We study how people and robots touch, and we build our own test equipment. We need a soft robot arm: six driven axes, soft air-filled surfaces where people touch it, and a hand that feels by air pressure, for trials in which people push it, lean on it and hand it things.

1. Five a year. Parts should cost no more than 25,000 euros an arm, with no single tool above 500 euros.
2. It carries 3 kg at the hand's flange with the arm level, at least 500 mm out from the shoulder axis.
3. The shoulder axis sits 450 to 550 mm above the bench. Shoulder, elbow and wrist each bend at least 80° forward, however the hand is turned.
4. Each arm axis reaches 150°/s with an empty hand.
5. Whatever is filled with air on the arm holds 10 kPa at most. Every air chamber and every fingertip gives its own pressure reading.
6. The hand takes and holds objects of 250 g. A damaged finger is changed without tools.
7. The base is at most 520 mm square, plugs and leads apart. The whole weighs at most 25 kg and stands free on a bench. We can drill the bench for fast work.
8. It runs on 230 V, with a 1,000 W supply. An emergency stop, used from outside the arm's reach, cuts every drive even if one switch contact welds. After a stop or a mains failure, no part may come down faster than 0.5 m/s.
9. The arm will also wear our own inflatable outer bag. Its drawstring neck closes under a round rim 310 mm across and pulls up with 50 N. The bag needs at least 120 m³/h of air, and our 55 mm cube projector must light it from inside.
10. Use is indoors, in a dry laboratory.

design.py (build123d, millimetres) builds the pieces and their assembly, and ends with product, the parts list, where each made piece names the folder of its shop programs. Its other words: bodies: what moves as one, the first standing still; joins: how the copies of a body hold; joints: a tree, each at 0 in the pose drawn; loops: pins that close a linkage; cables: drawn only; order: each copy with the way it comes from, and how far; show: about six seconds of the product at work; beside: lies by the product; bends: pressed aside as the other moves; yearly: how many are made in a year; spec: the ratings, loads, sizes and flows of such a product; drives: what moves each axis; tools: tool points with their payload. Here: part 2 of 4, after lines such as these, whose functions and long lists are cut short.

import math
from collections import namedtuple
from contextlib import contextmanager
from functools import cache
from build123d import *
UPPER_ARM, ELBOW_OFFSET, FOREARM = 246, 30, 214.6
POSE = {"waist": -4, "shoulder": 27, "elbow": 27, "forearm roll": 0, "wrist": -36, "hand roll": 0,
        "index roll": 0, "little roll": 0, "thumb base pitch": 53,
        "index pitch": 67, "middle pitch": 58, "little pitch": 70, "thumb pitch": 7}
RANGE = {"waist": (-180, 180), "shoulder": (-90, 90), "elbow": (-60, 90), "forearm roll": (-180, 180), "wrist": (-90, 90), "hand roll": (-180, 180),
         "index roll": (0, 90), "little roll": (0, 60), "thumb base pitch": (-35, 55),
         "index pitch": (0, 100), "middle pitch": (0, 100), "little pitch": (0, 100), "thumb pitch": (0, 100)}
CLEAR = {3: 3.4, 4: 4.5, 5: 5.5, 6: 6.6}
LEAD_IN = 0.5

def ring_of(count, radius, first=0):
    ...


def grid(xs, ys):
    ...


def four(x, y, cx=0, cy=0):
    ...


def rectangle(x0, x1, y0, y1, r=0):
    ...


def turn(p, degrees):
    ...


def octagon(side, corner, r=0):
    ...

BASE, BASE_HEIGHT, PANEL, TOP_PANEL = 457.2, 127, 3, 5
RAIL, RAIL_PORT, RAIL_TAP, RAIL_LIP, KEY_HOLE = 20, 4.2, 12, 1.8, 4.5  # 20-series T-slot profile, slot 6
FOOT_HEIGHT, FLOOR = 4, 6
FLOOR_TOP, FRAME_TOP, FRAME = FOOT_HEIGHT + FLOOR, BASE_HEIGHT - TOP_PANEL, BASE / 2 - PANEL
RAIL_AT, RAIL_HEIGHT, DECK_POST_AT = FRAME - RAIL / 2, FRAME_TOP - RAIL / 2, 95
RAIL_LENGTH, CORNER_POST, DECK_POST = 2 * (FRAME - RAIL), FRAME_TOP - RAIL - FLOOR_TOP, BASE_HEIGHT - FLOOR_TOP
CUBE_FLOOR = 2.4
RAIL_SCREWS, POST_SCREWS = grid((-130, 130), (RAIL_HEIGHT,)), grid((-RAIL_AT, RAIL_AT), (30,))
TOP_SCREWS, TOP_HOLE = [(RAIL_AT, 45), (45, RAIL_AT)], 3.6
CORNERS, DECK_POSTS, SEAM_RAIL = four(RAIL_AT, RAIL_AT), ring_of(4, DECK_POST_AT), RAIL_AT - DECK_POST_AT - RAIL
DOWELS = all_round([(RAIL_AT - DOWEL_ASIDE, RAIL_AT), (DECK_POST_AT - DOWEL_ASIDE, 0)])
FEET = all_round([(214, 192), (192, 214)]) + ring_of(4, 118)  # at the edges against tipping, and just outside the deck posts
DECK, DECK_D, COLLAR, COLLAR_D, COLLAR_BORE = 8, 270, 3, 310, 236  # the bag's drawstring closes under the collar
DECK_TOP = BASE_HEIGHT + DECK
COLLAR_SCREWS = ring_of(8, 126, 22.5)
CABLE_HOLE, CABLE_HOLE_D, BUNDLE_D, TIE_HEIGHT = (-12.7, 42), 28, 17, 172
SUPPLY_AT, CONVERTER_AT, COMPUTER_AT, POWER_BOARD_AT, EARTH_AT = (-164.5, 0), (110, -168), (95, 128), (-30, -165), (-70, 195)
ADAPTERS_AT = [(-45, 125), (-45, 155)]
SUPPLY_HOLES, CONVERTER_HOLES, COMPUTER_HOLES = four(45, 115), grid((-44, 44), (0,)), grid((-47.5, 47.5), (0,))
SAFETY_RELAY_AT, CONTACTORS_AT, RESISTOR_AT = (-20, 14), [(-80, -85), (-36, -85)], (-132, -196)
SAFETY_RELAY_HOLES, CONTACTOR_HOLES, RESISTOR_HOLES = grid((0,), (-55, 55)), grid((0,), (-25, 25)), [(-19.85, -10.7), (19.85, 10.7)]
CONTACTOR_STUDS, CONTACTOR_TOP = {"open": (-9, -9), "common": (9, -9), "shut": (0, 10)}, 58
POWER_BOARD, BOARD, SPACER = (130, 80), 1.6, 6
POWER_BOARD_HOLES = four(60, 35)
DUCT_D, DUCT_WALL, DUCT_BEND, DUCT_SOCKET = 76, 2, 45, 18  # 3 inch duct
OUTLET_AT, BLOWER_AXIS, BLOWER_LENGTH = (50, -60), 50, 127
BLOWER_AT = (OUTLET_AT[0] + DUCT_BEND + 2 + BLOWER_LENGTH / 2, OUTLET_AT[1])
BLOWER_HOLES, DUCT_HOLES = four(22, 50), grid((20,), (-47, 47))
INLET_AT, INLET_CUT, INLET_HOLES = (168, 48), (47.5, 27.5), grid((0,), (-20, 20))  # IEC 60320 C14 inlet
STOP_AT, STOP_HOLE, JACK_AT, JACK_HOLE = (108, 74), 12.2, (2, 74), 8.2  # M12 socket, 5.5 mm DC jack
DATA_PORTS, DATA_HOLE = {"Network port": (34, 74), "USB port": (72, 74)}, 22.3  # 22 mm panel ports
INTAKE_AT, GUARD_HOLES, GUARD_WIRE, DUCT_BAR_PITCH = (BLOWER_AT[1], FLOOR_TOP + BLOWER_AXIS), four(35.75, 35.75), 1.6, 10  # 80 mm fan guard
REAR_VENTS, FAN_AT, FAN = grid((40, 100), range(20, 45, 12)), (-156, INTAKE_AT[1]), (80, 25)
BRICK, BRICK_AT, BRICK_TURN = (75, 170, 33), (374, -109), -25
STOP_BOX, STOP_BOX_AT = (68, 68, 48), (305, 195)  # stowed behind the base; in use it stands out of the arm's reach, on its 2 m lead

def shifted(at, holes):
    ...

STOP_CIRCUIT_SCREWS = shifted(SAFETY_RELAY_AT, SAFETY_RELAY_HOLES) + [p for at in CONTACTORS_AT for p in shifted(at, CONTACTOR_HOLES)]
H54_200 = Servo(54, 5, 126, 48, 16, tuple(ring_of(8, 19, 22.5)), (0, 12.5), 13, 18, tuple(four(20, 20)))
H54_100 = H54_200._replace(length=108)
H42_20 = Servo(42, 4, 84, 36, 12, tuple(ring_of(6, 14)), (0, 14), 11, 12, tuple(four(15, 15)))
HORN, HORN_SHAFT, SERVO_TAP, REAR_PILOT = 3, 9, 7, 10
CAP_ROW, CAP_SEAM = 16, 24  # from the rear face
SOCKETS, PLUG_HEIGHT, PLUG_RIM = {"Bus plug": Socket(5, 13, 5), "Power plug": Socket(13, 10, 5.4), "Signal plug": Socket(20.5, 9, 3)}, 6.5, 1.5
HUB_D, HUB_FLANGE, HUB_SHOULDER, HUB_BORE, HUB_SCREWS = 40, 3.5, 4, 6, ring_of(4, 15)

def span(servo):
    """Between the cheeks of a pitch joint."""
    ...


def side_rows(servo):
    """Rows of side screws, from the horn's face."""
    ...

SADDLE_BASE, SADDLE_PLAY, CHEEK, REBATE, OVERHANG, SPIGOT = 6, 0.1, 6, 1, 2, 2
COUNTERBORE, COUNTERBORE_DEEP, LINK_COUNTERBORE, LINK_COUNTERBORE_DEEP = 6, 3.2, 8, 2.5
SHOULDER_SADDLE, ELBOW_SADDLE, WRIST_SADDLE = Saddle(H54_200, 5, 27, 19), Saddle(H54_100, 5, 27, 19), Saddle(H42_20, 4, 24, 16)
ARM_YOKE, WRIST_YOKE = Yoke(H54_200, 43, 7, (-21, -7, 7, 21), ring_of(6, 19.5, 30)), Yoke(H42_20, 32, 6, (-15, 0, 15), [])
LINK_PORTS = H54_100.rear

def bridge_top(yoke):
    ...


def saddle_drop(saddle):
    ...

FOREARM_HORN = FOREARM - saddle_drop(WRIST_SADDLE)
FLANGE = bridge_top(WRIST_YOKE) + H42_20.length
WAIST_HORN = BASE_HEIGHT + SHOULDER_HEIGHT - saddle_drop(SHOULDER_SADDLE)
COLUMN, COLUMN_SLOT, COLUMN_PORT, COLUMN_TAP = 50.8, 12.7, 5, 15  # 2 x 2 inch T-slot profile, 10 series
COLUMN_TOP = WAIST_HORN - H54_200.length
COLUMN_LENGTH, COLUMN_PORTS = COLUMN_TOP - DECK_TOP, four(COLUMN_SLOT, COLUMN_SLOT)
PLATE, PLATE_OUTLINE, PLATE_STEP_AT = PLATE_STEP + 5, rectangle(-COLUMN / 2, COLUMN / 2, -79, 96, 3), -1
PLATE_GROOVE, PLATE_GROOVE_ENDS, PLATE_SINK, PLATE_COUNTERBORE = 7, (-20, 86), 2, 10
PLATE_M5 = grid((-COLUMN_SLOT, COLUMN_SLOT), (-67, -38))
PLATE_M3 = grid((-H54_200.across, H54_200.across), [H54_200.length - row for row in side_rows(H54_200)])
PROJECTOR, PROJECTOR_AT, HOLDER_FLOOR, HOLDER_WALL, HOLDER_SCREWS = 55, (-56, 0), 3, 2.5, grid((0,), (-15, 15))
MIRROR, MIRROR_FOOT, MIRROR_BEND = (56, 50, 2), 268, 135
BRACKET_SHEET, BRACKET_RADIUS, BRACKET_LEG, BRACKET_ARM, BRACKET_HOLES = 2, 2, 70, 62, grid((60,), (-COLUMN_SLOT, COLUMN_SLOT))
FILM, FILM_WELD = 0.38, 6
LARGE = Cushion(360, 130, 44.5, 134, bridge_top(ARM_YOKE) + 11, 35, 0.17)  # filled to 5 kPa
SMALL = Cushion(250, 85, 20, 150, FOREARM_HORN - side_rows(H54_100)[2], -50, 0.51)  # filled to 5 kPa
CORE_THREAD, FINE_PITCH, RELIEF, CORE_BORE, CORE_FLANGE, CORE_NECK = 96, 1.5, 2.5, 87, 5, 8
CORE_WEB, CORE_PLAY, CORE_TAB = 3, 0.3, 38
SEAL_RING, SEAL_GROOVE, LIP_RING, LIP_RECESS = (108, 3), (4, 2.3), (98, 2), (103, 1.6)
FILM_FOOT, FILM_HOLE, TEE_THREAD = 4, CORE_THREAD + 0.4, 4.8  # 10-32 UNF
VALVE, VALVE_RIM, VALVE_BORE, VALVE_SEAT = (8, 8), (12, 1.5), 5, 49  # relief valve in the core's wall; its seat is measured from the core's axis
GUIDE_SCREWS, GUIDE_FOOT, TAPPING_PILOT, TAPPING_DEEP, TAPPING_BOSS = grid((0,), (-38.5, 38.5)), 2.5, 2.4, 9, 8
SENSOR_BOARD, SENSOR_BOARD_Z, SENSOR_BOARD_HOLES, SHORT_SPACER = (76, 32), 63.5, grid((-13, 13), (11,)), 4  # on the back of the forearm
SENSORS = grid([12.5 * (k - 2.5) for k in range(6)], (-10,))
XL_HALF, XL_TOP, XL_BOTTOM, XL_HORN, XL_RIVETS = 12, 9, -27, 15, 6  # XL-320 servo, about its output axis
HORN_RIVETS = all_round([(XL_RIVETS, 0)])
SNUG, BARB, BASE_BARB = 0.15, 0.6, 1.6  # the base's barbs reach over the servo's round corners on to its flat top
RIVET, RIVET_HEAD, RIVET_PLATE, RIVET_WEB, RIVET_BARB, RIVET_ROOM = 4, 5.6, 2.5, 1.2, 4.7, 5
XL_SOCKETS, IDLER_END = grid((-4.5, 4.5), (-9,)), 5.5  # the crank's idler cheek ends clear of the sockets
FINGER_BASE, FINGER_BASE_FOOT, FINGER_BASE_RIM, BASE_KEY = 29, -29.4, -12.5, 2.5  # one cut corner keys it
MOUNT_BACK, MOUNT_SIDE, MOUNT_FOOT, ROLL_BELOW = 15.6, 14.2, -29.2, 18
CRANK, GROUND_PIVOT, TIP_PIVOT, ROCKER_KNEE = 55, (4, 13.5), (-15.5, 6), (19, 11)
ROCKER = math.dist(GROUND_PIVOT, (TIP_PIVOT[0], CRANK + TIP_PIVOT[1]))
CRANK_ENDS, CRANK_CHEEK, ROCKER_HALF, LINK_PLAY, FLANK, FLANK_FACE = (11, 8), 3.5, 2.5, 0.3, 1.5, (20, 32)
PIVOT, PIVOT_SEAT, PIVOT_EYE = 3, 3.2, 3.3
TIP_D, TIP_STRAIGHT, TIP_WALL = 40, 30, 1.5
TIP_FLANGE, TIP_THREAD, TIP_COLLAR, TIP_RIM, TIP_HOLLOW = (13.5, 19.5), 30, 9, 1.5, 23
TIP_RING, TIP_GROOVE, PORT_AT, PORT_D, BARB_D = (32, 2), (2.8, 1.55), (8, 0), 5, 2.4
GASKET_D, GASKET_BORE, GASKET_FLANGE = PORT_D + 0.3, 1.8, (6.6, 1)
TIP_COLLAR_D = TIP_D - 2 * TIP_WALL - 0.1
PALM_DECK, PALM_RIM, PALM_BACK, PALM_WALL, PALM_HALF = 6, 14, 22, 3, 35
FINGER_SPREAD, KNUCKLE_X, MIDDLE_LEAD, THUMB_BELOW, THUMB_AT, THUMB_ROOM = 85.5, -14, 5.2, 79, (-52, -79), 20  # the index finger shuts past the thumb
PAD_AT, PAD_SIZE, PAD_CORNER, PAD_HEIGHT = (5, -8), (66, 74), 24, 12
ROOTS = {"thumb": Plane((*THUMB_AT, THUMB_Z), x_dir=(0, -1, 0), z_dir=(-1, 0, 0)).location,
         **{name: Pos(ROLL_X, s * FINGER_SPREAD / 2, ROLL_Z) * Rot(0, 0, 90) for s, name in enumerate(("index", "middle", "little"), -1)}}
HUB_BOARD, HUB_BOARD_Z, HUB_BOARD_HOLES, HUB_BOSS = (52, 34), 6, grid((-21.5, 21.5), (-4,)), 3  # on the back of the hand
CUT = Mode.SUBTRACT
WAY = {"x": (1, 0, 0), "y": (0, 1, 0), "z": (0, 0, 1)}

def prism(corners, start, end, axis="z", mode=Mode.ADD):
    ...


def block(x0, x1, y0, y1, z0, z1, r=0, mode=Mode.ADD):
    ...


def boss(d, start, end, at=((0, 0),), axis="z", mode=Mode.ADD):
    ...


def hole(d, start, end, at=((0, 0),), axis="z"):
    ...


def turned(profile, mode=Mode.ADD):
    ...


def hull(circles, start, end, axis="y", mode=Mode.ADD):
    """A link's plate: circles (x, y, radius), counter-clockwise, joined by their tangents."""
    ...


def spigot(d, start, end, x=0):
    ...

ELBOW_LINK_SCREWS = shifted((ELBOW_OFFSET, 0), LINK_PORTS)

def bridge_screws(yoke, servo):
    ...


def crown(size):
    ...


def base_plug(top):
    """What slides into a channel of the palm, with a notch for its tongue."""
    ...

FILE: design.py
@cache
def make_middle_base():
    """The middle finger has no roll servo: its mount is riveted to this post."""
    half, rivets = FINGER_BASE / 2 - SNUG, shifted((0, MIDDLE_LEAD), HORN_RIVETS)
    with BuildPart() as part:
        add(base_plug(FINGER_BASE_RIM))
        prism([(-half, FINGER_BASE_RIM), (XL_HORN, FINGER_BASE_RIM), (XL_HORN, MIDDLE_LEAD + 11, 2), (4, MIDDLE_LEAD + 11, 8)], 1 - XL_HALF, XL_HALF - 1, "x")
        block(-9, 9, -7, 9, FINGER_BASE_FOOT, -8, 2, CUT)
        hole(RIVET + SNUG, XL_HORN, XL_HORN - RIVET_WEB, rivets, "y")
        hole(RIVET_ROOM, XL_HORN - RIVET_WEB, -half, rivets, "y")  # room for the rivets to spread
    return part.part


MOUNT_RIVETS = shifted((0, -ROLL_BELOW), HORN_RIVETS)


@cache
def make_servo_mount():
    """The linkage's ground link. The pitch servo snaps in from the palm's side."""
    inside, lug, (gx, gz) = XL_HALF + SNUG, ROCKER_HALF + LINK_PLAY, GROUND_PIVOT
    top = XL_TOP + SNUG
    with BuildPart() as part:
        prism([(-MOUNT_SIDE, MOUNT_FOOT, 2), (MOUNT_SIDE, MOUNT_FOOT, 2), (MOUNT_SIDE, FINGER_BASE_RIM), (8, -6), (8, gz - 1), (-8, gz - 1), (-8, -6), (-MOUNT_SIDE, FINGER_BASE_RIM)], inside, MOUNT_BACK, "x")
        block(-6, inside, -10, 10, MOUNT_FOOT, XL_BOTTOM)
        for s in (-1, 1):
            prism([(x, s * y) for x, y in ((inside, inside), (inside, MOUNT_SIDE), (-inside - 2.2, MOUNT_SIDE), (-inside - 2.2, inside + 0.6), (-inside - 0.5, XL_HALF - BARB), (-inside, XL_HALF - BARB), (-inside, inside))], XL_BOTTOM + 1, FINGER_BASE_RIM)
            hull([(gx, gz, gz - top), (MOUNT_BACK, top, 0), (MOUNT_BACK, gz - 1, 0)], s * lug, s * 7)
        hole(PIVOT_SEAT, -7, 7, [GROUND_PIVOT], "y")
        hole(RIVET + SNUG, inside, MOUNT_BACK, MOUNT_RIVETS, "x")
        hole(RIVET_HEAD + LINK_PLAY, inside, MOUNT_BACK - RIVET_PLATE, MOUNT_RIVETS, "x")
    return part.part


CRANK_PLATE = [(0, 0, CRANK_ENDS[0]), (0, CRANK, CRANK_ENDS[1])]
CRANK_OUTSIDE, CRANK_RIVETS = XL_HORN + CRANK_CHEEK, grid((0,), (-XL_RIVETS, XL_RIVETS))
IDLER_RIVET = XL_HORN - LINK_PLAY + RIVET_PLATE  # its head, from the servo's middle


@cache
def make_proximal_link():
    """The crank: a fork, riveted to the servo's horn and pivoted on its idler boss."""
    with BuildPart() as part:
        hull(CRANK_PLATE, -CRANK_OUTSIDE, CRANK_OUTSIDE)
        prism([(-20, -20), (20, -20), (20, CRANK + 20), (-20, CRANK + 20), (-20, 31), (-5, 31, 1.5), (-5, 19, 1.5), (-20, 19)], -XL_HORN, XL_HORN, "y", CUT)
        hole(PIVOT_SEAT, -CRANK_OUTSIDE, CRANK_OUTSIDE, [(0, CRANK)], "y")
        prism([(-20, -20), (20, -20), (20, 10), (10.5, 10), (IDLER_END, 3), (IDLER_END, -IDLER_END, IDLER_END), (-IDLER_END, -IDLER_END, IDLER_END), (-IDLER_END, 3), (-10.5, 10), (-20, 10)],
              -XL_HORN, -CRANK_OUTSIDE, "y", CUT)
        for s, at, d, seat in ((1, CRANK_RIVETS, RIVET + SNUG, XL_HORN + RIVET_PLATE), (-1, [(0, 0)], RIVET + LINK_PLAY, IDLER_RIVET - SNUG)):
            hole(d, s * XL_HORN, s * CRANK_OUTSIDE, at, "y")
            hole(RIVET_HEAD + LINK_PLAY, s * CRANK_OUTSIDE, s * seat, at, "y")
    return part.part


@cache
def make_soft_flank():
    with BuildPart() as part:
        prism([(-10, 10, 2), (10, 10, 6), (8, CRANK - 4, 6), (-8, CRANK - 4, 2), (-9, 36), (-16, 31, 3), (-16, 21, 3)], -CRANK_OUTSIDE - FLANK, CRANK_OUTSIDE + FLANK, "y")
        hull(CRANK_PLATE, -CRANK_OUTSIDE, CRANK_OUTSIDE, mode=CUT)
        for z0, z1 in ((0, FLANK_FACE[0]), (FLANK_FACE[1], CRANK)):
            block(-20, 20, -CRANK_OUTSIDE, CRANK_OUTSIDE, z0, z1, mode=CUT)
    return part.part


@cache
def make_rocker():
    """Bowed, to pass over the servo when the finger shuts. It lies along z."""
    knee = (ROCKER_KNEE[1], ROCKER_KNEE[0], 2.5)
    with BuildPart() as part:
        for z in (0, ROCKER):
            hull([(0, z, 2.5), knee], -ROCKER_HALF, ROCKER_HALF)
        boss(7.4, -ROCKER_HALF, ROCKER_HALF, [(0, 0), (0, ROCKER)], "y")
        hole(PIVOT_EYE, -ROCKER_HALF, ROCKER_HALF, [(0, 0), (0, ROCKER)], "y")
    return part.part


@cache
def make_distal_link():
    """The fingertip screws on to it, against an O-ring."""
    (under, seat), r, slot, groove = TIP_FLANGE, TIP_THREAD / 2, ROCKER_HALF + LINK_PLAY, (TIP_RING[0] + TIP_RING[1]) / 2
    end, g0, g1 = seat + TIP_COLLAR, groove - TIP_GROOVE[0] / 2, groove + TIP_GROOVE[0] / 2
    with BuildPart() as part:
        turned([(0, under), (TIP_D / 2, under), (TIP_D / 2, seat), (g1, seat), (g1, seat - TIP_GROOVE[1]), (g0, seat - TIP_GROOVE[1]), (g0, seat), (r - 1.2, seat), (r - 1.2, seat + RELIEF),
                (r, seat + RELIEF), (r, end - 1), (r - 1, end), (TIP_HOLLOW / 2, end), (TIP_HOLLOW / 2, seat), (0, seat)])
        for s in (-1, 1):
            hull([(0, 0, 6.5), (12, under, 0), (-10, under, 0)], s * slot, s * (XL_HORN - LINK_PLAY))
            hull([(0, 0, 5), (0, under, 0), (-18, under, 0), (*TIP_PIVOT, 4)], s * slot, s * 6)
        hole(PIVOT_EYE, -XL_HORN, XL_HORN, axis="y")
        hole(PIVOT_SEAT, -6, 6, [TIP_PIVOT], "y")
        hole(PORT_D, under, seat, [PORT_AT])
    return part.part


@cache
def make_port_gasket():
    length = TIP_FLANGE[1] - TIP_FLANGE[0]
    with BuildPart() as part:
        boss(GASKET_D, 0, length)
        boss(GASKET_FLANGE[0], length, length + GASKET_FLANGE[1])
        hole(GASKET_BORE, 0, length + GASKET_FLANGE[1])
    return part.part


@cache
def make_tip_collar():
    """The fingertip's rigid female thread, turned and bonded in"""
    r, sleeve = TIP_THREAD / 2, TIP_COLLAR_D / 2
    with BuildPart() as part:
        turned([(r, 0), (TIP_D / 2, 0), (TIP_D / 2, TIP_RIM), (sleeve, TIP_RIM), (sleeve, TIP_COLLAR - LEAD_IN), (sleeve - LEAD_IN, TIP_COLLAR), (r, TIP_COLLAR)])
    return part.part


@cache
def make_fingertip():
    r, top = TIP_D / 2, TIP_STRAIGHT + TIP_D / 2
    with BuildPart() as part:
        turned([(r - TIP_WALL, TIP_RIM), (r, TIP_RIM), (r, top, r), (0, top), (0, top - TIP_WALL), (r - TIP_WALL, top - TIP_WALL, r - TIP_WALL)])
    return part.part


# ---------------------------------------------------------------- bought pieces
SCREW_HEADS = {"ISO4762": {3: (5.5, 3), 6: (10, 6)}, "ISO7380": {3: (5.7, 1.65), 4: (7.6, 2.2), 5: (9.5, 2.75)}, "ISO10642": {3: (6.7, 1.85)}}
PLUG_GRIP, LOCK_WASHER, TIE_FOOT, TIE_DROP, SOCKET_THREAD = 0.05, 1, 2, 12, 10


def hexagon(flats):
    return ring_of(6, flats / math.sqrt(3))


@cache
def make_screw(standard, d, length):
    head, high = SCREW_HEADS[standard][d]
    shank = [(0, -length), (0.39 * d, -length), (d / 2, 0.11 * d - length)]
    crown_line = {"ISO4762": [(d / 2, 0), (head / 2, 0), (head / 2, 0.9 * high), (0.45 * head, high)],
                  "ISO7380": [(d / 2, 0), (head / 2, 0), (head / 2, 0.15 * high), (0.4 * head, 0.6 * high), (0.23 * head, high)],
                  "ISO10642": [(d / 2, -high), (head / 2, 0)]}[standard]
    top = crown_line[-1][1]
    with BuildPart() as part:
        turned(shank + crown_line + [(0, top)])
        prism(hexagon((0.8 if standard == "ISO4762" else 0.62) * d), top, top - 0.55 * high, mode=CUT)
    return part.part


@cache
def make_nut(d, flats, high):
    with BuildPart() as part:
        prism(hexagon(flats), 0, high)
        hole(d, 0, high)
    return part.part


@cache
def make_sleeve(d, bore, length):
    with BuildPart() as part:
        boss(d, 0, length)
        hole(bore, 0, length)
    return part.part


@cache
def make_o_ring(bore, cord):
    with BuildPart() as part:
        Torus((bore + cord) / 2, cord / 2)
    return part.part


@cache
def make_tapping_screw():
    with BuildPart() as part:
        turned([(0, -9.5), (0.3, -9.5), (1.45, -7.2), (1.45, 0), (2.75, 0), (2.75, 1.4), (1.85, 2.4), (0, 2.4)])
        for a, b in ((0.35, 1.5), (1.5, 0.35)):
            block(-a, a, -b, b, 1.1, 2.4, mode=CUT)
    return part.part


@cache
def make_pin(length, d=PIVOT):
    with BuildPart() as part:
        turned([(0, 0), (0.4 * d, 0), (d / 2, d / 10), (d / 2, length - d / 10), (0.4 * d, length), (0, length)])
    return part.part


@cache
def make_foot():
    with BuildPart() as part:
        turned([(0, 0), (10, 0), (8.4, -FOOT_HEIGHT), (0, -FOOT_HEIGHT)])
    return part.part


@cache
def make_t_nut(d, lip, wide, tongue, deep, length, floor):
    """It slides along x, under the lips of a slot whose face is z = 0. A sprung ball on the slot's floor keeps it where it is put."""
    half = [(tongue / 2, -0.5), (tongue / 2, -lip), (wide / 2, -lip), (wide / 2, -lip - 1.3), (wide / 2 - (deep - lip - 1.3), -deep)]
    with BuildPart() as part:
        prism(half + [(-y, z) for y, z in half[::-1]], -length / 2, length / 2, "x")
        with Locations((length / 2 - 2.5, 0, 2 - floor)):
            Sphere(2)
        hole(d, 0, -deep)
    return part.part


@cache
def make_corner_cube():
    """Its screws point to -x, -y and -z."""
    half = RAIL / 2
    with BuildPart() as part:
        Box(RAIL, RAIL, RAIL)
        for axis in WAY:
            hole(CLEAR[5], -half, half, axis=axis)
        for axis, d in zip(WAY, (9.7, 9.8, 9.9)):
            hole(d, CUBE_FLOOR - half, half, axis=axis)
    return part.part


def servo_side_holes(servo, axis):
    return grid((-servo.across, servo.across), [-row for row in side_rows(servo)[:2 if axis == "x" else 3]])


@cache
def make_servo_case(servo):
    """Cycloidal reducer, output bearing, brushless motor, two encoders and driver in one case. The horn's face is z = 0."""
    half, rear = servo.side / 2, -servo.length
    with BuildPart() as part:
        prism(octagon(servo.side, servo.corner), rear, -HORN)
        for z in (-HORN - 0.16 * servo.length, rear + CAP_SEAM):  # seams of the gear head and the rear cap
            with BuildSketch(Plane.XY.offset(z)):
                Rectangle(servo.side + 2, servo.side + 2)
                Polygon(*[p[:2] for p in octagon(servo.side - 1, servo.corner)], align=None, mode=CUT)
            extrude(amount=0.6, mode=CUT)
        hole(servo.horn - 1.8, -HORN, -HORN - HORN_SHAFT)
        for s in (-1, 1):
            for axis in "xy":
                hole(3, s * half, s * (half - SERVO_TAP), servo_side_holes(servo, axis), axis)
            for row, wide, high in (size for plug, size in SOCKETS.items() if (servo, plug) != (H42_20, "Power plug")):
                block(s * half, s * (half - 4), -wide / 2, wide / 2, rear + row - high / 2, rear + row + high / 2, mode=CUT)
        hole(3, rear, rear + SERVO_TAP, [*servo.rear, *HUB_SCREWS])
        hole(REAR_PILOT, rear, rear + SPIGOT + 0.5)
    return part.part


@cache
def make_servo_horn(servo):
    r = servo.horn / 2
    with BuildPart() as part:
        turned([(0, -HORN - HORN_SHAFT), (r - 1, -HORN - HORN_SHAFT), (r - 1, 0.3 - HORN), (r, 0.3 - HORN), (r, 0), (0, 0)])
        spigot(servo.pilot - 0.05, 0, SPIGOT)
        boss(3, 0, SPIGOT, [servo.pin])
        hole(3, 0, -SERVO_TAP, servo.horn_screws)
    return part.part


@cache
def make_plug(plug):
    """Keyed; it takes its lead at the side or the back, and plugs in along -z."""
    _, wide, high = SOCKETS[plug]
    with BuildPart() as part:
        block(-high / 2, high / 2, -(wide + PLUG_GRIP) / 2, (wide + PLUG_GRIP) / 2, -4, 0)
        block(-high / 2 - 1.2, high / 2 + 1.2, -wide / 2 - PLUG_RIM, wide / 2 + PLUG_RIM, 0, PLUG_HEIGHT, 1)
    return part.part


@cache
def make_finger_servo():
    """XL-320: the output axis is y."""
    with BuildPart() as part:
        prism(rectangle(-XL_HALF, XL_HALF, XL_BOTTOM, XL_TOP, 1), -XL_HALF, XL_HALF, "y")
        boss(10, -XL_HALF, LINK_PLAY - XL_HORN, axis="y")
        block(-9, 9, -XL_HALF, -XL_HALF - 2.5, -11.5, -6.5)  # its two bus sockets
        for x, z in XL_SOCKETS:
            block(x - 3.6, x + 3.6, -XL_HALF + 2, -XL_HALF - 2.5, z - 1.7, z + 1.7, mode=CUT)
        hole(RIVET + 0.05, -XL_HORN, -XL_HALF, axis="y")
        hole(RIVET_ROOM, LINK_PLAY + RIVET_WEB - XL_HORN, 1 - XL_HALF, axis="y")
        hole(6.8, XL_HALF, 6, axis="y")
    return part.part


@cache
def make_finger_horn():
    with BuildPart() as part:
        boss(18, XL_HALF + 0.3, XL_HORN, axis="y")
        boss(6.6, 6, XL_HORN, axis="y")
        hole(RIVET + 0.05, XL_HALF, XL_HORN, HORN_RIVETS, "y")
        hole(RIVET_ROOM, XL_HALF, XL_HORN - RIVET_WEB, HORN_RIVETS, "y")
    return part.part


@cache
def make_rivet():
    grip = RIVET_PLATE + RIVET_WEB
    with BuildPart() as part:
        turned([(0, -5), (RIVET / 2 - 0.3, -5), (RIVET_BARB / 2, -grip - 0.3), (RIVET_BARB / 2, -grip), (RIVET / 2, -grip), (RIVET / 2, 0), (RIVET_HEAD / 2, 0), (RIVET_HEAD / 2, 0.9), (0, 0.9)])
        hole(2.4, 0, -5)
        for a, b in ((0.5, RIVET), (RIVET, 0.5)):
            block(-a, a, -b, b, -5, -0.3, mode=CUT)
    return part.part


@cache
def make_barb():
    with BuildPart() as part:
        turned([(0.6, 5), (0.8, 5), (BARB_D / 2, 2.5), (1, 2.5), (1, 0), (2.2, 0), (2.2, -1.2), (1, -1.2), (1, -3.5), (BARB_D / 2, -3.5), (0.8, -6), (0.6, -6)])
    return part.part


@cache
def make_tee():
    """Its barbs lie along y."""
    with BuildPart() as part:
        boss(TEE_THREAD, -6.5, 0)
        prism(hexagon(7), 0, 2.5)
        boss(4.6, 2.5, 9)
        boss(BARB_D, -9, 9, [(0, 6)], "y")
        hole(1.2, -6.5, 6)
        hole(1.3, -9, 9, [(0, 6)], "y")
    return part.part


@cache
def make_fill_plug():
    with BuildPart() as part:
        boss(4.4, -5, 2)
        hole(BARB_D - 0.4, -5, 0)
    return part.part


@cache
def make_relief_valve():
    """Its rim lies in the cushion's air, and it blows along -z into the core's bore."""
    (d, length), (rim, high) = VALVE, VALVE_RIM
    with BuildPart() as part:
        boss(d, -length, 0)
        boss(rim, 0, high)
        hole(VALVE_BORE, high, -2)
        hole(VALVE_BORE, -length, -4)
    return part.part


@cache
def make_flange_nut():
    with BuildPart() as part:
        boss(9, 0, -1)
        prism(hexagon(7), -1, -4)
        hole(TEE_THREAD, 0, -4)
    return part.part


@cache
def make_pressure_sensor():
    with BuildPart() as part:
        block(-3.5, 3.5, -4, 4, 0, 3.3)
        turned([(0, 3.3), (1, 3.3), (1, 6.5), (1.3, 6.5), (0.9, 9), (0, 9)])
        hole(1, 3, 9)
    return part.part


@cache
def make_case(length, wide, high, r):
    with BuildPart() as part:
        block(-length / 2, length / 2, -wide / 2, wide / 2, 0, high, r)
        chamfer(part.edges().group_by(Axis.Z)[-1], r / 3)
    return part.part


@cache
def make_supply():
    with BuildPart() as part:
        block(-57.5, 57.5, -120, 120, 0, 2)
        block(-57.5, 57.5, -108, 108, 2, 41)
        for s in (-1, 1):  # mains and output terminals, under their covers
            block(-25, 25, s * 108, s * 120, 2, 22)
        hole(CLEAR[4], 0, 2, SUPPLY_HOLES)
    return part.part


@cache
def make_converter():
    with BuildPart() as part:
        block(-50, 50, -10, 10, 0, 2, 4)
        block(-37, 37, -37, 37, 0, 32, 4)
        for k in range(-3, 4):
            block(-37, 37, 9 * k - 2.5, 9 * k + 2.5, 25, 32, mode=CUT)
        hole(CLEAR[4], 0, 2, CONVERTER_HOLES)
    return part.part


@cache
def make_computer():
    with BuildPart() as part:
        add(make_case(115, 111, 48, 10))
        hole(3, 0, 8, COMPUTER_HOLES)
    return part.part


@cache
def make_blower():
    half, axis = BLOWER_LENGTH / 2, [(0, BLOWER_AXIS)]
    with BuildPart() as part:
        block(-30, 30, -56, 56, 0, 3, 4)
        block(-25, 25, -15, 15, 3, 12)
        boss(DUCT_D, -half, half, axis, "x")
        boss(86, 20 - half, half - 20, axis, "x")
        hole(DUCT_D - 4, -half, half, axis, "x")
        boss(34, -30, 30, axis, "x")
        block(-20, 0, -38, 38, BLOWER_AXIS - 1, BLOWER_AXIS + 1)
        block(-20, 0, -1, 1, BLOWER_AXIS - 38, BLOWER_AXIS + 38)
        hole(CLEAR[4], 0, 3, BLOWER_HOLES)
    return part.part


@cache
def make_mains_inlet():
    with BuildPart() as part:
        block(-27, 27, -24, 24, 0, 2, 4)
        block(-23.5, 23.5, -13.5, 13.5, -30, 0, 1.5)
        prism([(-20, -12), (-5, -12), (0, -7), (0, 7), (-5, 12), (-20, 12)], -16, 2, mode=CUT)
        block(9, 20, -9, 9, 2, 5, 1)
        hole(CLEAR[3], 0, 2, INLET_HOLES)
    return part.part


@cache
def make_stop_button():
    with BuildPart() as part:
        turned([(0, 0), (15, 0), (15, 10), (9, 10), (9, 18), (20, 18), (20, 30, 8), (0, 30)])
    return part.part


@cache
def make_panel_socket(d, bezel, high, deep, mouth):
    """Its thread passes through the panel, whose face is z = 0."""
    with BuildPart() as part:
        turned([(0, -deep), (0.4 * d, -deep), (0.4 * d, -SOCKET_THREAD), (d / 2, -SOCKET_THREAD), (d / 2, 0), (bezel / 2, 0), (bezel / 2, high, 1), (0, high)])
        block(-mouth[0] / 2, mouth[0] / 2, -mouth[1] / 2, mouth[1] / 2, high - 9, high, mouth[2], CUT)
    return part.part


@cache
def make_stop_plug():
    with BuildPart() as part:
        turned([(0, -8), (4 + PLUG_GRIP / 2, -8), (4 + PLUG_GRIP / 2, 0), (7.5, 0), (7.5, 11), (6, 11), (5.5, 26), (3.5, 34), (0, 34)])
    return part.part


@cache
def make_safety_relay():
    with BuildPart() as part:
        add(make_case(120, 98, 24.5, 2))
        block(-10, 10, -60, 60, 0, 2, 3)
        hole(CLEAR[4], 0, 2, SAFETY_RELAY_HOLES)
    return part.part


@cache
def make_contactor():
    with BuildPart() as part:
        add(make_case(37, 37, CONTACTOR_TOP, 3))
        block(-10, 10, -31, 31, 0, 2, 3)
        boss(6, CONTACTOR_TOP, CONTACTOR_TOP + 12, CONTACTOR_STUDS.values())
        hole(CLEAR[4], 0, 2, CONTACTOR_HOLES)
    return part.part


@cache
def make_brake_resistor():
    with BuildPart() as part:
        block(-25, 25, -14.5, 14.5, 0, 2, 1)
        prism(rectangle(-7, 7, 1, 16, 3), -25, 25, "x")
        boss(3, -32, 32, [(0, 8)], "x")
        hole(CLEAR[3], 0, 2, RESISTOR_HOLES)
    return part.part


@cache
def make_fan():
    half, deep = FAN[0] / 2, FAN[1]
    with BuildPart() as part:
        block(-half, half, -half, half, -deep, 0, 4)
        hole(DUCT_D, 0, -deep)
        boss(32, 0, 2 - deep)
        for a, b in ((1.5, half - 1), (half - 1, 1.5)):
            block(-a, a, -b, b, -3, 0)
        hole(CLEAR[3], 0, -deep, GUARD_HOLES)
    return part.part


@cache
def make_cable_bush():
    with BuildPart() as part:
        r = CABLE_HOLE_D / 2
        turned([(r - 2.5, -DECK - 2), (r - 0.5, -DECK - 2), (r + 0.8, -DECK - 0.4), (r + 0.8, -DECK), (r, -DECK), (r, 0), (r + 2, 0), (r + 2, 1.5), (r - 2.5, 1.5, 1)])
    return part.part


@cache
def make_tie_mount():
    """A screw-on saddle, with its tie drawn tight round the bundle that runs along y."""
    out = CABLE_HOLE[1] - COLUMN / 2
    with BuildPart() as part:
        block(-7, 7, -TIE_DROP - 7, 5, 0, TIE_FOOT, 2)
        block(-5, 5, -4, 4, 0, out - BUNDLE_D / 2 + 1)
        boss(BUNDLE_D + 2.4, -2.4, 2.4, [(0, out)], "y")
        hole(BUNDLE_D, -5, 5, [(0, out)], "y")
        hole(CLEAR[5], 0, TIE_FOOT, [(0, -TIE_DROP)])
    return part.part


@cache
def make_fan_guard():
    with BuildPart() as part:
        for d in range(DUCT_D, 12, -14):
            add(make_sleeve(d + GUARD_WIRE, d - GUARD_WIRE, GUARD_WIRE))
        for x, y in GUARD_HOLES[:2]:
            hull([(x, y, GUARD_WIRE / 2), (-x, -y, GUARD_WIRE / 2)], 0, GUARD_WIRE, "z")
        boss(7.6, 0, GUARD_WIRE, GUARD_HOLES)
        hole(4, 0, GUARD_WIRE, GUARD_HOLES)
    return part.part


@cache
def make_earth_lug():
    with BuildPart() as part:
        hull([(0, 0, 4.5), (9, 0, 2.5)], 0, 1, "z")
        boss(4.4, 7, 16, [(0, 2.3)], "x")
        hole(4.3, 0, 1)
    return part.part


@cache
def make_projector():
    with BuildPart() as part:
        block(-PROJECTOR / 2, PROJECTOR / 2, -PROJECTOR / 2, PROJECTOR / 2, 0, PROJECTOR, 3)
        hole(18, PROJECTOR - 2, PROJECTOR)
        boss(11, PROJECTOR - 2, PROJECTOR - 0.5)
    return part.part


@cache
def make_mirror():
    with BuildPart() as part:
        block(0, MIRROR[0], -MIRROR[1] / 2, MIRROR[1] / 2, 0, MIRROR[2])
    return part.part


# ---------------------------------------------------------------- places, in the order of assembly
places, bodies, joins, order = {}, {"base": []}, [], []
joints, drives, loops = [], [], []
open_steps = [order]
UP, DOWN, FLIP = (0, 0, 1), (0, 0, -1), Rot(180, 0, 0)


def point(frame, *at):
    return [round(v, 3) for v in (frame * Pos(*at)).position]


def along(frame, way):
    return [round(v, 5) for v in ((frame * Pos(*way)).position - frame.position).normalized()]


def copy(piece, body, at):
    places.setdefault(piece, []).append(at)
    bodies.setdefault(body, []).append(f"{piece}-{len(places[piece])}")
    return bodies[body][-1]


def put(names, frame, way, travel):
    open_steps[-1].append({"put": list(names), "from": along(frame, way), "travel": travel})


def fit(piece, body, frame, at=((0, 0),), z=0, way=UP, travel=60):
    """Copies at points of a frame, put in from one side."""
    names = [copy(piece, body, frame * Pos(x, y, z)) for x, y in at]
    put(names, frame, way, travel)
    return names if len(names) > 1 else names[0]


@contextmanager
def aside(name, frame, way, travel):
    """What is built on the bench first, and then put in as one."""
    open_steps.append([])
    yield
    steps = open_steps.pop()
    open_steps[-1].append({"group": name, "steps": steps})
    put(["@" + name], frame, way, travel)


def face(axis, s, at=0):
    """A frame whose z points out along an axis, with y up."""
    return Rot(0, 0, {"x": 90, "y": 180}[axis] + (180 if s < 0 else 0)) * Rot(90, 0, 0) * Pos(0, 0, at)


def hinge(name, on, moves, frame, axis, by=None, rating=None, limits=None):
    low, high = limits or [v - POSE[name] for v in RANGE[name]]
    joints.append({"name": name, "type": "hinge", "on": on, "moves": moves, "at": point(frame, 0, 0, 0), "axis": along(frame, axis), "range": [low, high]})
    if by:
        drives.append({"joint": name, "by": list(by), **rating})


WORLD = Location()
FLOOR_FACE, UNDERSIDE = Pos(0, 0, FLOOR_TOP), Pos(0, 0, FOOT_HEIGHT)
SIDES = [Rot(0, 0, a) for a in (0, 90, 180, 270)]  # the first is the rear

# Floor and what stands on it
floor = fit("Floor plate", "base", UNDERSIDE)
joins += [[dowel, floor, "press"] for dowel in fit("Pin 6x12", "base", UNDERSIDE, DOWELS, travel=15)]
joins += [[foot, floor, "glue"] for foot in fit("Foot", "base", UNDERSIDE, FEET, way=DOWN)]
fit("Power supply", "base", FLOOR_FACE, [SUPPLY_AT])
fit("Hand converter", "base", FLOOR_FACE, [CONVERTER_AT])
fit("Blower", "base", FLOOR_FACE, [BLOWER_AT], travel=110)
fit("Duct", "base", FLOOR_FACE, [OUTLET_AT], way=(-1, 0, 0), travel=25)
fit("Safety relay", "base", FLOOR_FACE, [SAFETY_RELAY_AT], way=(0, 1, 1))
fit("Contactor", "base", FLOOR_FACE, CONTACTORS_AT, travel=80)
fit("Brake resistor", "base", FLOOR_FACE, [RESISTOR_AT])
fit("Button screw M3x8", "base", FLOOR_FACE, shifted(RESISTOR_AT, RESISTOR_HOLES), 2)
fit("Lock washer", "base", FLOOR_FACE, [EARTH_AT])
fit("Earth lug", "base", FLOOR_FACE, [EARTH_AT], LOCK_WASHER)
fit("Button screw M4x8", "base", FLOOR_FACE, shifted(SUPPLY_AT, SUPPLY_HOLES) + shifted(CONVERTER_AT, CONVERTER_HOLES) + STOP_CIRCUIT_SCREWS, 2)
fit("Button screw M4x8", "base", FLOOR_FACE, shifted(BLOWER_AT, BLOWER_HOLES) + shifted(OUTLET_AT, DUCT_HOLES), 3)
fit("Button screw M4x8", "base", FLOOR_FACE, [EARTH_AT], LOCK_WASHER + 1)
fit("Computer", "base", FLOOR_FACE, [COMPUTER_AT])
fit("Button screw M3x12", "base", UNDERSIDE * FLIP, [(x, -y) for x, y in shifted(COMPUTER_AT, COMPUTER_HOLES)])
joins += [[adapter, floor, "glue"] for adapter in fit("Bus adapter", "base", FLOOR_FACE, ADAPTERS_AT)]  # on adhesive pads, as are the feet
POWER = FLOOR_FACE * Pos(*POWER_BOARD_AT, SPACER)
fit("Board spacer", "base", POWER, POWER_BOARD_HOLES, -SPACER)
fit("Power board", "base", POWER)
fit("Button screw M3x12", "base", POWER, POWER_BOARD_HOLES, BOARD)

# Frame and panels
fit("Corner post", "base", FLOOR_FACE, CORNERS, travel=130)
for side in SIDES:
    fit("Deck post", "base", side * FLOOR_FACE, DECK_POSTS[:1], travel=130)
fit("Button screw M5x16", "base", UNDERSIDE * FLIP, CORNERS + DECK_POSTS)
for side in SIDES:
    for x, y in POST_SCREWS:
        fit("Frame nut", "base", side * face("x", 1, FRAME) * Pos(x, y) * Rot(0, 0, 90), way=(1, 0, 0), travel=90)
CUBES = [side * Pos(RAIL_AT, RAIL_AT, RAIL_HEIGHT) for side in SIDES]
for cube in CUBES:
    fit("Corner cube", "base", cube)
    fit("Button screw M5x12", "base", cube, z=CUBE_FLOOR - RAIL / 2)
for k, side in enumerate(SIDES, 1):
    with aside(f"rail {k}", WORLD, UP, 40):
        fit("Frame rail", "base", side * Pos(RAIL_AT, RAIL_LENGTH / 2, RAIL_HEIGHT) * Rot(90, 0, 0))
        seam = side * Pos(0, 0, RAIL_HEIGHT) * face("x", 1, DECK_POST_AT + RAIL / 2)
        with aside(f"seam rail {k}", side, (0, 1, 0), RAIL_LENGTH / 2 + RAIL):
            fit("Seam rail", "base", seam)
            for end in (seam * FLIP, seam * Pos(0, 0, SEAM_RAIL)):
                fit("Button screw M5x12", "base", end, z=RAIL_LIP, travel=20)
        for s in (-1, 1):
            fit("Frame nut", "base", side * face("x", 1, FRAME), [(s * RAIL_SCREWS[1][0], RAIL_SCREWS[1][1])], way=(s, 0, 0), travel=90)
            fit("Frame nut", "base", side * Pos(RAIL_AT, s * TOP_SCREWS[0][1], FRAME_TOP) * Rot(0, 0, 90), way=(s, 0, 0), travel=175)
for cube in CUBES:
    for axis in "xy":
        fit("Button screw M5x12", "base", cube * face(axis, 1, CUBE_FLOOR - RAIL / 2), travel=35)
REAR = face("x", 1, FRAME)
with aside("rear panel", REAR, UP, 60):
    fit("Rear panel", "base", REAR)
    fit("Mains inlet", "base", REAR, [INLET_AT], PANEL)
    fit("Button screw M3x8", "base", REAR, shifted(INLET_AT, INLET_HOLES), PANEL + 2)
    fit("Fan guard", "base", REAR, [INTAKE_AT, FAN_AT], PANEL)
    fit("Button screw M3x8", "base", REAR, shifted(INTAKE_AT, GUARD_HOLES), PANEL + GUARD_WIRE)
    fit("Nut M3", "base", REAR, shifted(INLET_AT, INLET_HOLES) + shifted(INTAKE_AT, GUARD_HOLES), -2.4, DOWN)
    fit("Fan", "base", REAR, [FAN_AT], way=DOWN)
    fit("Button screw M3x35", "base", REAR, shifted(FAN_AT, GUARD_HOLES), PANEL + GUARD_WIRE)
    fit("Nut M3", "base", REAR, shifted(FAN_AT, GUARD_HOLES), -FAN[1] - 2.4, DOWN)
    for socket, at, nut, high in (("Stop socket", STOP_AT, "Socket nut M12", 4), ("DC jack", JACK_AT, "Socket nut M8", 3), *[(*port, "Socket nut M22", 5) for port in DATA_PORTS.items()]):
        fit(socket, "base", REAR, [at], PANEL)
        fit(nut, "base", REAR, [at], -high, DOWN)
for side in SIDES:
    if side is not SIDES[0]:
        fit("Side panel", "base", side * REAR)
    fit("Panel screw", "base", side * REAR, RAIL_SCREWS + POST_SCREWS, PANEL)
for side in SIDES:
    fit("Top quarter", "base", side, z=FRAME_TOP)
    fit("Top screw", "base", side, TOP_SCREWS, BASE_HEIGHT)

# Deck, column, projector and mirror
with aside("column", WORLD, UP, 40):
    deck = fit("Deck", "base", WORLD, z=BASE_HEIGHT)
    fit("Column", "base", WORLD, z=DECK_TOP)
    fit("Cap screw M6x20", "base", Pos(0, 0, BASE_HEIGHT) * FLIP, COLUMN_PORTS)
    joins.append([fit("Cable bush", "base", WORLD, [CABLE_HOLE], DECK_TOP), deck, "snap"])
fit("Button screw M5x16", "base", WORLD, DECK_POSTS, DECK_TOP)
fit("Bag collar", "base", WORLD, z=DECK_TOP, travel=220)
fit("Button screw M4x8", "base", WORLD, COLLAR_SCREWS, DECK_TOP + COLLAR)
holder = fit("Projector holder", "base", WORLD, [PROJECTOR_AT], DECK_TOP)
fit("Countersunk screw M3x8", "base", WORLD, shifted(PROJECTOR_AT, HOLDER_SCREWS), DECK_TOP + HOLDER_FLOOR - 0.1)
joins.append([fit("Projector", "base", WORLD, [PROJECTOR_AT], DECK_TOP + HOLDER_FLOOR, travel=65), holder, "snap"])
BRACKET = Pos(-COLUMN / 2, 0, MIRROR_FOOT) * Rot(0, -90, 0)
PLATES = [Pos(0, 0, COLUMN_TOP) * face("y", s, COLUMN / 2) for s in (-1, 1)]
TIE = Pos(CABLE_HOLE[0], 0, TIE_HEIGHT) * face("y", 1, COLUMN / 2)
fit("Column nut", "base", TIE * Pos(0, -TIE_DROP) * Rot(0, 0, 90), way=(1, 0, 0), travel=200)
fit("Tie mount", "base", TIE, travel=20)
fit("Button screw M5x8", "base", TIE, [(0, -TIE_DROP)], TIE_FOOT, travel=20)
fit("Column nut", "base", BRACKET, BRACKET_HOLES, way=(1, 0, 0), travel=30)
for plate in PLATES:
    for x, y in PLATE_M5:
        fit("Column nut", "base", plate * Pos(x, y) * Rot(0, 0, 90), way=(1, 0, 0), travel=80)
with aside("mirror", BRACKET, UP, 40):
    bracket = fit("Mirror bracket", "base", BRACKET)
    outer = BRACKET_RADIUS + BRACKET_SHEET
    joins.append([fit("Mirror", "base", BRACKET * Pos(0, 0, outer) * Rot(0, MIRROR_BEND - 180, 0) * Pos(BRACKET_ARM - MIRROR[0], 0, outer)), bracket, "glue"])

fit("Button screw M5x8", "base", BRACKET, BRACKET_HOLES, BRACKET_SHEET)

# Frames of the six axes: each joint's fixed side, and the link that it turns
WAIST = Pos(0, 0, WAIST_HORN)
LINK1 = WAIST * Rot(0, 0, POSE["waist"])
SHOULDER = LINK1 * Pos(0, 0, saddle_drop(SHOULDER_SADDLE))
LINK2 = SHOULDER * Rot(0, -POSE["shoulder"], 0)
ELBOW = LINK2 * Pos(-ELBOW_OFFSET, 0, UPPER_ARM)
LINK3 = ELBOW * Rot(0, -POSE["elbow"], 0)
FORE = LINK3 * Pos(ELBOW_OFFSET, 0, 0)
ROLL = FORE * Pos(0, 0, FOREARM_HORN)
LINK4 = ROLL * Rot(0, 0, POSE["forearm roll"])
WRIST = LINK4 * Pos(0, 0, saddle_drop(WRIST_SADDLE))
LINK5 = WRIST * Rot(0, -POSE["wrist"], 0)
TOOL = LINK5 * Pos(0, 0, FLANGE)
HAND = TOOL * Rot(0, 0, POSE["hand roll"])

MODULE = {H54_200: "Servo 200 W", H54_100: "Servo 100 W", H42_20: "Servo 20 W"}
RATING = {H54_200: {"rated": 44, "peak": 44, "speed": 175, "brake": False}, H54_100: {"rated": 25, "peak": 25, "speed": 175, "brake": False},
          H42_20: {"rated": 5.1, "peak": 5.1, "speed": 175, "brake": False}}
FINGER_RATING = {"rated": 0.1, "peak": 0.39, "speed": 684, "brake": False}
BUS_PLUGS = (("Bus plug", -1), ("Bus plug", 1))
sockets = {}


def module(joint, servo, on, moves, fixed, turning, plugs=BUS_PLUGS):
    """A servo with its plugs. fixed and turning: the frames of its case and its horn."""
    pair = [copy(MODULE[servo], on, fixed), copy(MODULE[servo] + " horn", moves, turning)]
    put(pair, fixed, UP, 20)
    for plug, s in plugs:
        sockets[joint, plug, s] = fixed * Pos(s * servo.side / 2, 0, SOCKETS[plug].row - servo.length)
        joins.append([fit(plug, on, sockets[joint, plug, s] * Rot(0, 90 * s, 0), travel=10), pair[0], "press"])  # it latches, and pulls out for service
    hinge(joint, on, moves, fixed, UP, pair, RATING[servo])


def pitch_joint(joint, size, yoke, on, moves, fixed, turning, screw, **plugs):
    """A servo in its saddle, its idler bearing, and the two cheeks."""
    servo, half = size.servo, span(size.servo) / 2
    drive, idler, rear = turning * face("y", -1, half), turning * face("y", 1, half), fixed * face("y", 1, half - HUB_SHOULDER)
    with aside(joint + " servo", fixed, UP, 60):
        module(joint, servo, on, moves, fixed * face("y", -1, half), drive, **plugs)
        hub = fit("Idler hub", on, rear, travel=20)
        fit("Countersunk screw M3x8", on, rear, HUB_SCREWS, HUB_FLANGE - 0.05)
    for s in (-1, 1):
        fit(screw, on, fixed * face("x", s, servo.side / 2 + size.wall), four(servo.along, servo.across), travel=20)
    prefix = "Wrist " if yoke is WRIST_YOKE else ""
    fit((prefix + "drive cheek").capitalize(), moves, drive, travel=20)
    fit("Cap screw M3x8", moves, drive, servo.horn_screws, CHEEK - COUNTERBORE_DEEP, travel=20)
    with aside(joint + " idler", idler, UP, 20):  # the bearing is pressed into its cheek on the bench, by its outer ring
        housing = fit((prefix + "idler cheek").capitalize(), moves, idler)
        inner, outer = copy("Bearing inner ring", on, idler), copy("Bearing outer ring", moves, idler)
        put([inner, outer], idler, DOWN, 20)
    joins.extend([[outer, housing, "press"], [inner, hub, "press"]])  # a sleeve through the cheek pushes the inner ring on to the hub


def bridge_frame(link, yoke):
    return link * Pos(0, 0, yoke.top - REBATE)


def ring_cushion(name, size, body, link, port_up):
    centre = link * Pos(0, 0, size.centre)
    halves = [centre, centre * FLIP] if port_up else [centre * FLIP, centre]
    tee = halves[0] * Rot(0, 0, size.tee) * Pos(crown(size), 0, size.height / 2)
    with aside(name.lower() + " cushion", link, UP, 200):
        sleeve = fit(name + " core", body, centre)
        joins.append([fit("Relief valve", body, centre * face("y", -1, VALVE_SEAT), travel=15), sleeve, "glue"])
        for half in halves:
            fit("Seal ring", body, half, z=size.seat - SEAL_GROOVE[1] / 2)
        with aside(name.lower() + " port", halves[0], UP, 110):
            port_film = fit(name + " port film", body, halves[0])
            fitting = fit("Tee", body, tee, travel=15)
            fit("Flange nut", body, tee, z=-FILM - size.sag, way=DOWN, travel=15)
            joins.extend([[fitting, port_film, "glue"], [fit("Fill plug", body, tee * Pos(0, 9, 6) * Rot(-90, 0, 0), travel=8), fitting, "press"]])
        films = [port_film, fit(name + " film", body, halves[1], travel=110)]
        joins.append([*films, "weld"])  # heat-sealed at the rim
        for half, skin in zip(halves, films):
            joins.append([fit("Lip ring", body, half, z=size.seat + FILM + LIP_RECESS[1] / 2), skin, "glue"])
            fit("Cushion cap", body, half, z=size.seat + FILM)
    for s in (-1, 1):
        fit("Button screw M3x8", body, link * face("y", s, H54_100.side / 2 + CORE_PLAY + CORE_WEB), grid((-H54_100.across, H54_100.across), (size.screws,)), travel=15)
    return tee


with aside("waist servo", WORLD, UP, 40):
    module("waist", H54_200, "base", "shoulder", WAIST, LINK1, (*BUS_PLUGS, ("Power plug", -1)))
for plate in PLATES:
    fit("Column plate", "base", plate, travel=20)
    fit("Button screw M5x12", "base", plate, PLATE_M5, PLATE - PLATE_SINK, travel=20)
    fit("Cap screw M3x8", "base", plate, PLATE_M3, PLATE - PLATE_SINK, travel=20)

# Shoulder and upper arm
fit("Shoulder saddle", "shoulder", LINK1)
fit("Cap screw M3x8", "shoulder", LINK1, H54_200.horn_screws, SADDLE_BASE - COUNTERBORE_DEEP)
pitch_joint("shoulder", SHOULDER_SADDLE, ARM_YOKE, "shoulder", "upper arm", SHOULDER, LINK2, "Cap screw M3x10", plugs=(*BUS_PLUGS, ("Power plug", 1)))
top = bridge_frame(LINK2, ARM_YOKE)
with aside("upper arm", top, UP, 30):
    fit("Shoulder bridge", "upper arm", top)
    fit("Upper arm link", "upper arm", top, z=ARM_YOKE.bridge)
    fit("Button screw M4x12", "upper arm", top * FLIP, LINK_PORTS, -LINK_COUNTERBORE_DEEP)
fit("Cap screw M3x12", "upper arm", top, bridge_screws(ARM_YOKE, H54_200), ARM_YOKE.bridge)
LARGE_TEE = ring_cushion("Large", LARGE, "upper arm", LINK2, True)

# Elbow, sensor board and forearm
seat = ELBOW * Pos(0, 0, -saddle_drop(ELBOW_SADDLE))
fit("Elbow saddle", "upper arm", seat)
fit("Button screw M4x12", "upper arm", seat, ELBOW_LINK_SCREWS, SADDLE_BASE - LINK_COUNTERBORE_DEEP)
FOREARM_PLUGS = (*BUS_PLUGS, ("Power plug", -1), ("Signal plug", 1))
pitch_joint("elbow", ELBOW_SADDLE, ARM_YOKE, "upper arm", "forearm", ELBOW, LINK3, "Button screw M3x10", plugs=(*FOREARM_PLUGS, ("Power plug", 1)))
top = bridge_frame(LINK3, ARM_YOKE)
with aside("forearm", top, UP, 30):
    module("forearm roll", H54_100, "forearm", "wrist", ROLL, LINK4, FOREARM_PLUGS)
    fit("Forearm link", "forearm", FORE, z=bridge_top(ARM_YOKE), way=DOWN)
    fit("Elbow bridge", "forearm", top, way=DOWN)
    fit("Cap screw M3x40", "forearm", top * FLIP, shifted((ELBOW_OFFSET, 0), LINK_PORTS), -COUNTERBORE_DEEP)
fit("Cap screw M3x12", "forearm", top, bridge_screws(ARM_YOKE, H54_100), ARM_YOKE.bridge)
SENSE = FORE * Pos(0, 0, SENSOR_BOARD_Z) * face("x", 1, H54_100.side / 2 + SHORT_SPACER)
fit("Short spacer", "forearm", SENSE, SENSOR_BOARD_HOLES, -SHORT_SPACER, travel=15)
with aside("sensor board", SENSE, UP, 15):
    board = fit("Sensor board", "forearm", SENSE)
    joins += [[sensor, board, "solder"] for sensor in fit("Pressure sensor", "forearm", SENSE, SENSORS, BOARD)]
fit("Button screw M3x10", "forearm", SENSE, SENSOR_BOARD_HOLES, BOARD, travel=15)
SMALL_TEE = ring_cushion("Small", SMALL, "forearm", FORE, False)
GUIDE = FORE * Pos(0, 0, SMALL.centre + SMALL.seat + CORE_NECK)
fit("Cable guide", "forearm", GUIDE, travel=20)
fit("Tapping screw", "forearm", GUIDE, GUIDE_SCREWS, GUIDE_FOOT, travel=20)

# Wrist
fit("Wrist saddle", "wrist", LINK4)
fit("Cap screw M3x8", "wrist", LINK4, H54_100.horn_screws, SADDLE_BASE - COUNTERBORE_DEEP)
pitch_joint("wrist", WRIST_SADDLE, WRIST_YOKE, "wrist", "wrist yoke", WRIST, LINK5, "Button screw M3x10")
top = bridge_frame(LINK5, WRIST_YOKE)
with aside("hand roll servo", top, UP, 30):
    module("hand roll", H42_20, "wrist yoke", "palm", TOOL, HAND, (("Bus plug", 1),))
    fit("Wrist bridge", "wrist yoke", top, way=DOWN)
    fit("Cap screw M3x8", "wrist yoke", top * FLIP, H42_20.rear, -COUNTERBORE_DEEP)
fit("Cap screw M3x12", "wrist yoke", top, bridge_screws(WRIST_YOKE, H42_20), WRIST_YOKE.bridge)

# Hand
palm = fit("Palm frame", "palm", HAND, travel=80)
fit("Cap screw M3x8", "palm", HAND, H42_20.horn_screws, PALM_DECK - COUNTERBORE_DEEP)
joins.append([fit("Palm pad", "palm", HAND * Pos(0, *PAD_AT) * face("x", -1, PALM_HALF + 1), travel=15), palm, "glue"])  # with silicone adhesive
HUB = HAND * Pos(0, 0, HUB_BOARD_Z) * face("x", 1, PALM_HALF + HUB_BOSS)
fit("Hand bus hub", "palm", HUB, travel=15)
fit("Tapping screw", "palm", HUB, HUB_BOARD_HOLES, BOARD, travel=15)


def four_bar(crank):
    """For a crank angle: how far the last link has turned, and the rocker's angle from z."""
    knuckle, arm = turn((0, CRANK), crank), math.hypot(*TIP_PIVOT)
    dx, dz = GROUND_PIVOT[0] - knuckle[0], GROUND_PIVOT[1] - knuckle[1]
    opening = math.acos((dx * dx + dz * dz + arm * arm - ROCKER ** 2) / (2 * math.hypot(dx, dz) * arm))
    tip = (math.degrees(math.atan2(dz, dx) - opening - math.atan2(TIP_PIVOT[1], TIP_PIVOT[0])) + 90) % 360 - 90
    x, z = turn(TIP_PIVOT, tip)
    return tip, math.degrees(math.atan2(dx - x, z - dz)) % 360


Finger = namedtuple("Finger", "root mount proximal distal knuckle")
fingers = {}


def finger(name, roll=None, sense=1):
    """One finger, built on the bench and slid into its channel."""
    root = HAND * ROOTS[name]  # the frame of its roll servo
    swung = root * (Rot(0, sense * POSE[roll], 0) if roll else Pos(0, 0, MIDDLE_LEAD))
    mount, crank = swung * Rot(0, 0, -90) * Pos(-MOUNT_BACK - XL_HORN, 0, ROLL_BELOW), POSE[name + " pitch"]
    tip, lean = four_bar(crank)
    proximal = mount * Rot(0, -crank, 0)
    distal = proximal * Pos(0, 0, CRANK) * Rot(0, crank - tip, 0)
    rocker = mount * Pos(GROUND_PIVOT[0], 0, GROUND_PIVOT[1]) * Rot(0, -lean, 0)
    knuckle, first, last, bow = name + " knuckle" if roll else "palm", name + " proximal", name + " distal", name + " rocker"
    out, seat = (0, 1, 0), distal * Pos(0, 0, TIP_FLANGE[1])
    with aside(name + " finger", root, UP, 25):
        carrier = base = fit("Finger base" if roll else "Middle base", "palm", root)
        if roll:
            pair = [copy("Finger servo", "palm", root), copy("Finger servo horn", knuckle, swung)]
            put(pair, root, UP, 45)
            hinge(roll, "palm", knuckle, root, (0, sense, 0), pair, FINGER_RATING)
            joins.append([pair[0], base, "snap"])
            carrier = pair[1]
        ground = fit("Servo mount", knuckle, mount, way=(-1, 0, 0), travel=15)
        rivets = fit("Rivet", knuckle, mount * face("x", -1, RIVET_PLATE - MOUNT_BACK), MOUNT_RIVETS, travel=35)
        joins.extend([rivet, other, "snap"] for rivet in rivets for other in (ground, carrier))
        pair = [copy("Finger servo", knuckle, mount), copy("Finger servo horn", first, proximal)]
        put(pair, mount, (-1, 0, 0), 35)
        joins.append([pair[0], ground, "snap"])
        put([copy("Rocker", bow, rocker)], mount, UP, 30)
        joins.append([fit("Pin 3x14", knuckle, mount * face("y", -1, -7), [GROUND_PIVOT], travel=16), ground, "glue"])
        link = fit("Proximal link", first, proximal, way=(-1, 0, 0), travel=40)
        rivets = fit("Rivet", first, proximal * face("y", 1, XL_HORN + RIVET_PLATE), CRANK_RIVETS, travel=10)
        joins.extend([rivet, other, "snap"] for rivet in rivets for other in (link, pair[1]))
        joins.append([fit("Rivet", knuckle, mount * face("y", -1, IDLER_RIVET), travel=10), pair[0], "snap"])
        joins.append([fit("Soft flank", first, proximal, way=(-1, 0, 0), travel=30), link, "glue"])
        with aside(name + " tip", distal, UP, 30):
            end = fit("Distal link", last, distal)
            gasket = fit("Port gasket", last, distal, [PORT_AT], TIP_FLANGE[0], travel=20)
            joins.extend([[gasket, end, "press"], [fit("Barb", last, distal, [PORT_AT], TIP_FLANGE[0], DOWN, 25), gasket, "press"]])
            fit("Tip ring", last, seat, z=-TIP_GROOVE[1] / 2, travel=15)
            collar = fit("Tip collar", last, seat, travel=15)
            joins.append([fit("Fingertip", last, seat, travel=15), collar, "glue"])
        joins.append([fit("Pin 3x12", last, distal * face("y", -1, -6), [TIP_PIVOT], travel=14), end, "glue"])
        joins.append([fit("Pin 3x36", first, proximal * face("y", -1, -18), [(0, CRANK)], travel=40), link, "glue"])
    joins.append([base, palm, "snap"])  # a detent with two ramps
    ends = [(c, *four_bar(c)) for c in RANGE[name + " pitch"]]
    hinge(name + " pitch", knuckle, first, mount, (0, -1, 0), pair, FINGER_RATING)
    if name == "thumb":  # it folds right across the palm once it is swung in and the fingers are open
        joints[-1]["after"] = {roll: RANGE[roll][0] - POSE[roll], **{f"{other} pitch": -POSE[f"{other} pitch"] for other in ("index", "middle", "little")}}
    hinge(name + " tip", first, last, distal, (0, -1, 0), limits=[round(t - c - tip + crank, 2) for c, t, _ in ends])
    hinge(name + " rocker", knuckle, bow, rocker, (0, -1, 0), limits=[round(r - lean, 2) for _, _, r in ends])
    loops.append({"between": [bow, last], "at": point(distal, TIP_PIVOT[0], 0, TIP_PIVOT[1]), "axis": along(mount, out)})
    fingers[name] = Finger(root, mount, proximal, distal, knuckle)


finger("thumb", "thumb base pitch")
finger("middle")
finger("index", "index roll", -1)
finger("little", "little roll")
ADAPTER = Pos(*BRICK_AT) * Rot(0, 0, BRICK_TURN)
fit("Computer adapter", "base", ADAPTER)
put([copy("Stop box", "base", Pos(*STOP_BOX_AT)), copy("Stop button", "base", Pos(*STOP_BOX_AT, STOP_BOX[2]))], WORLD, UP, 60)
joins.append([fit("Stop plug", "base", REAR, [STOP_AT], PANEL + 4, travel=15), "Stop socket-1", "press"])  # its coupling nut locks it


# ---------------------------------------------------------------- cables and air tubes
RUBBER, RED, GREY, CLEAR_TUBE = "black rubber", "#b3261e plastic", "#8a8a90 plastic", "#e6e6ee plastic"
LIVE, NEUTRAL, EARTH = "brown plastic", "blue plastic", "green-yellow plastic"
FLAT_LEAD, EASY_BEND = 1.3, 40  # each finger servo's lead is a three-wire ribbon, given by its thickness
CORE_INNER_LANE, CORE_LANE, CORE_OUTER_LANE = 30, 33, 37  # from the link's axis
PAIRS = (1.8, -1.8)  # of two leads in one plug, from its middle
MAIN_LEAD, CONTROL_LEAD = 4.5, 3  # one core of 6 mm2; up to four of 0.14
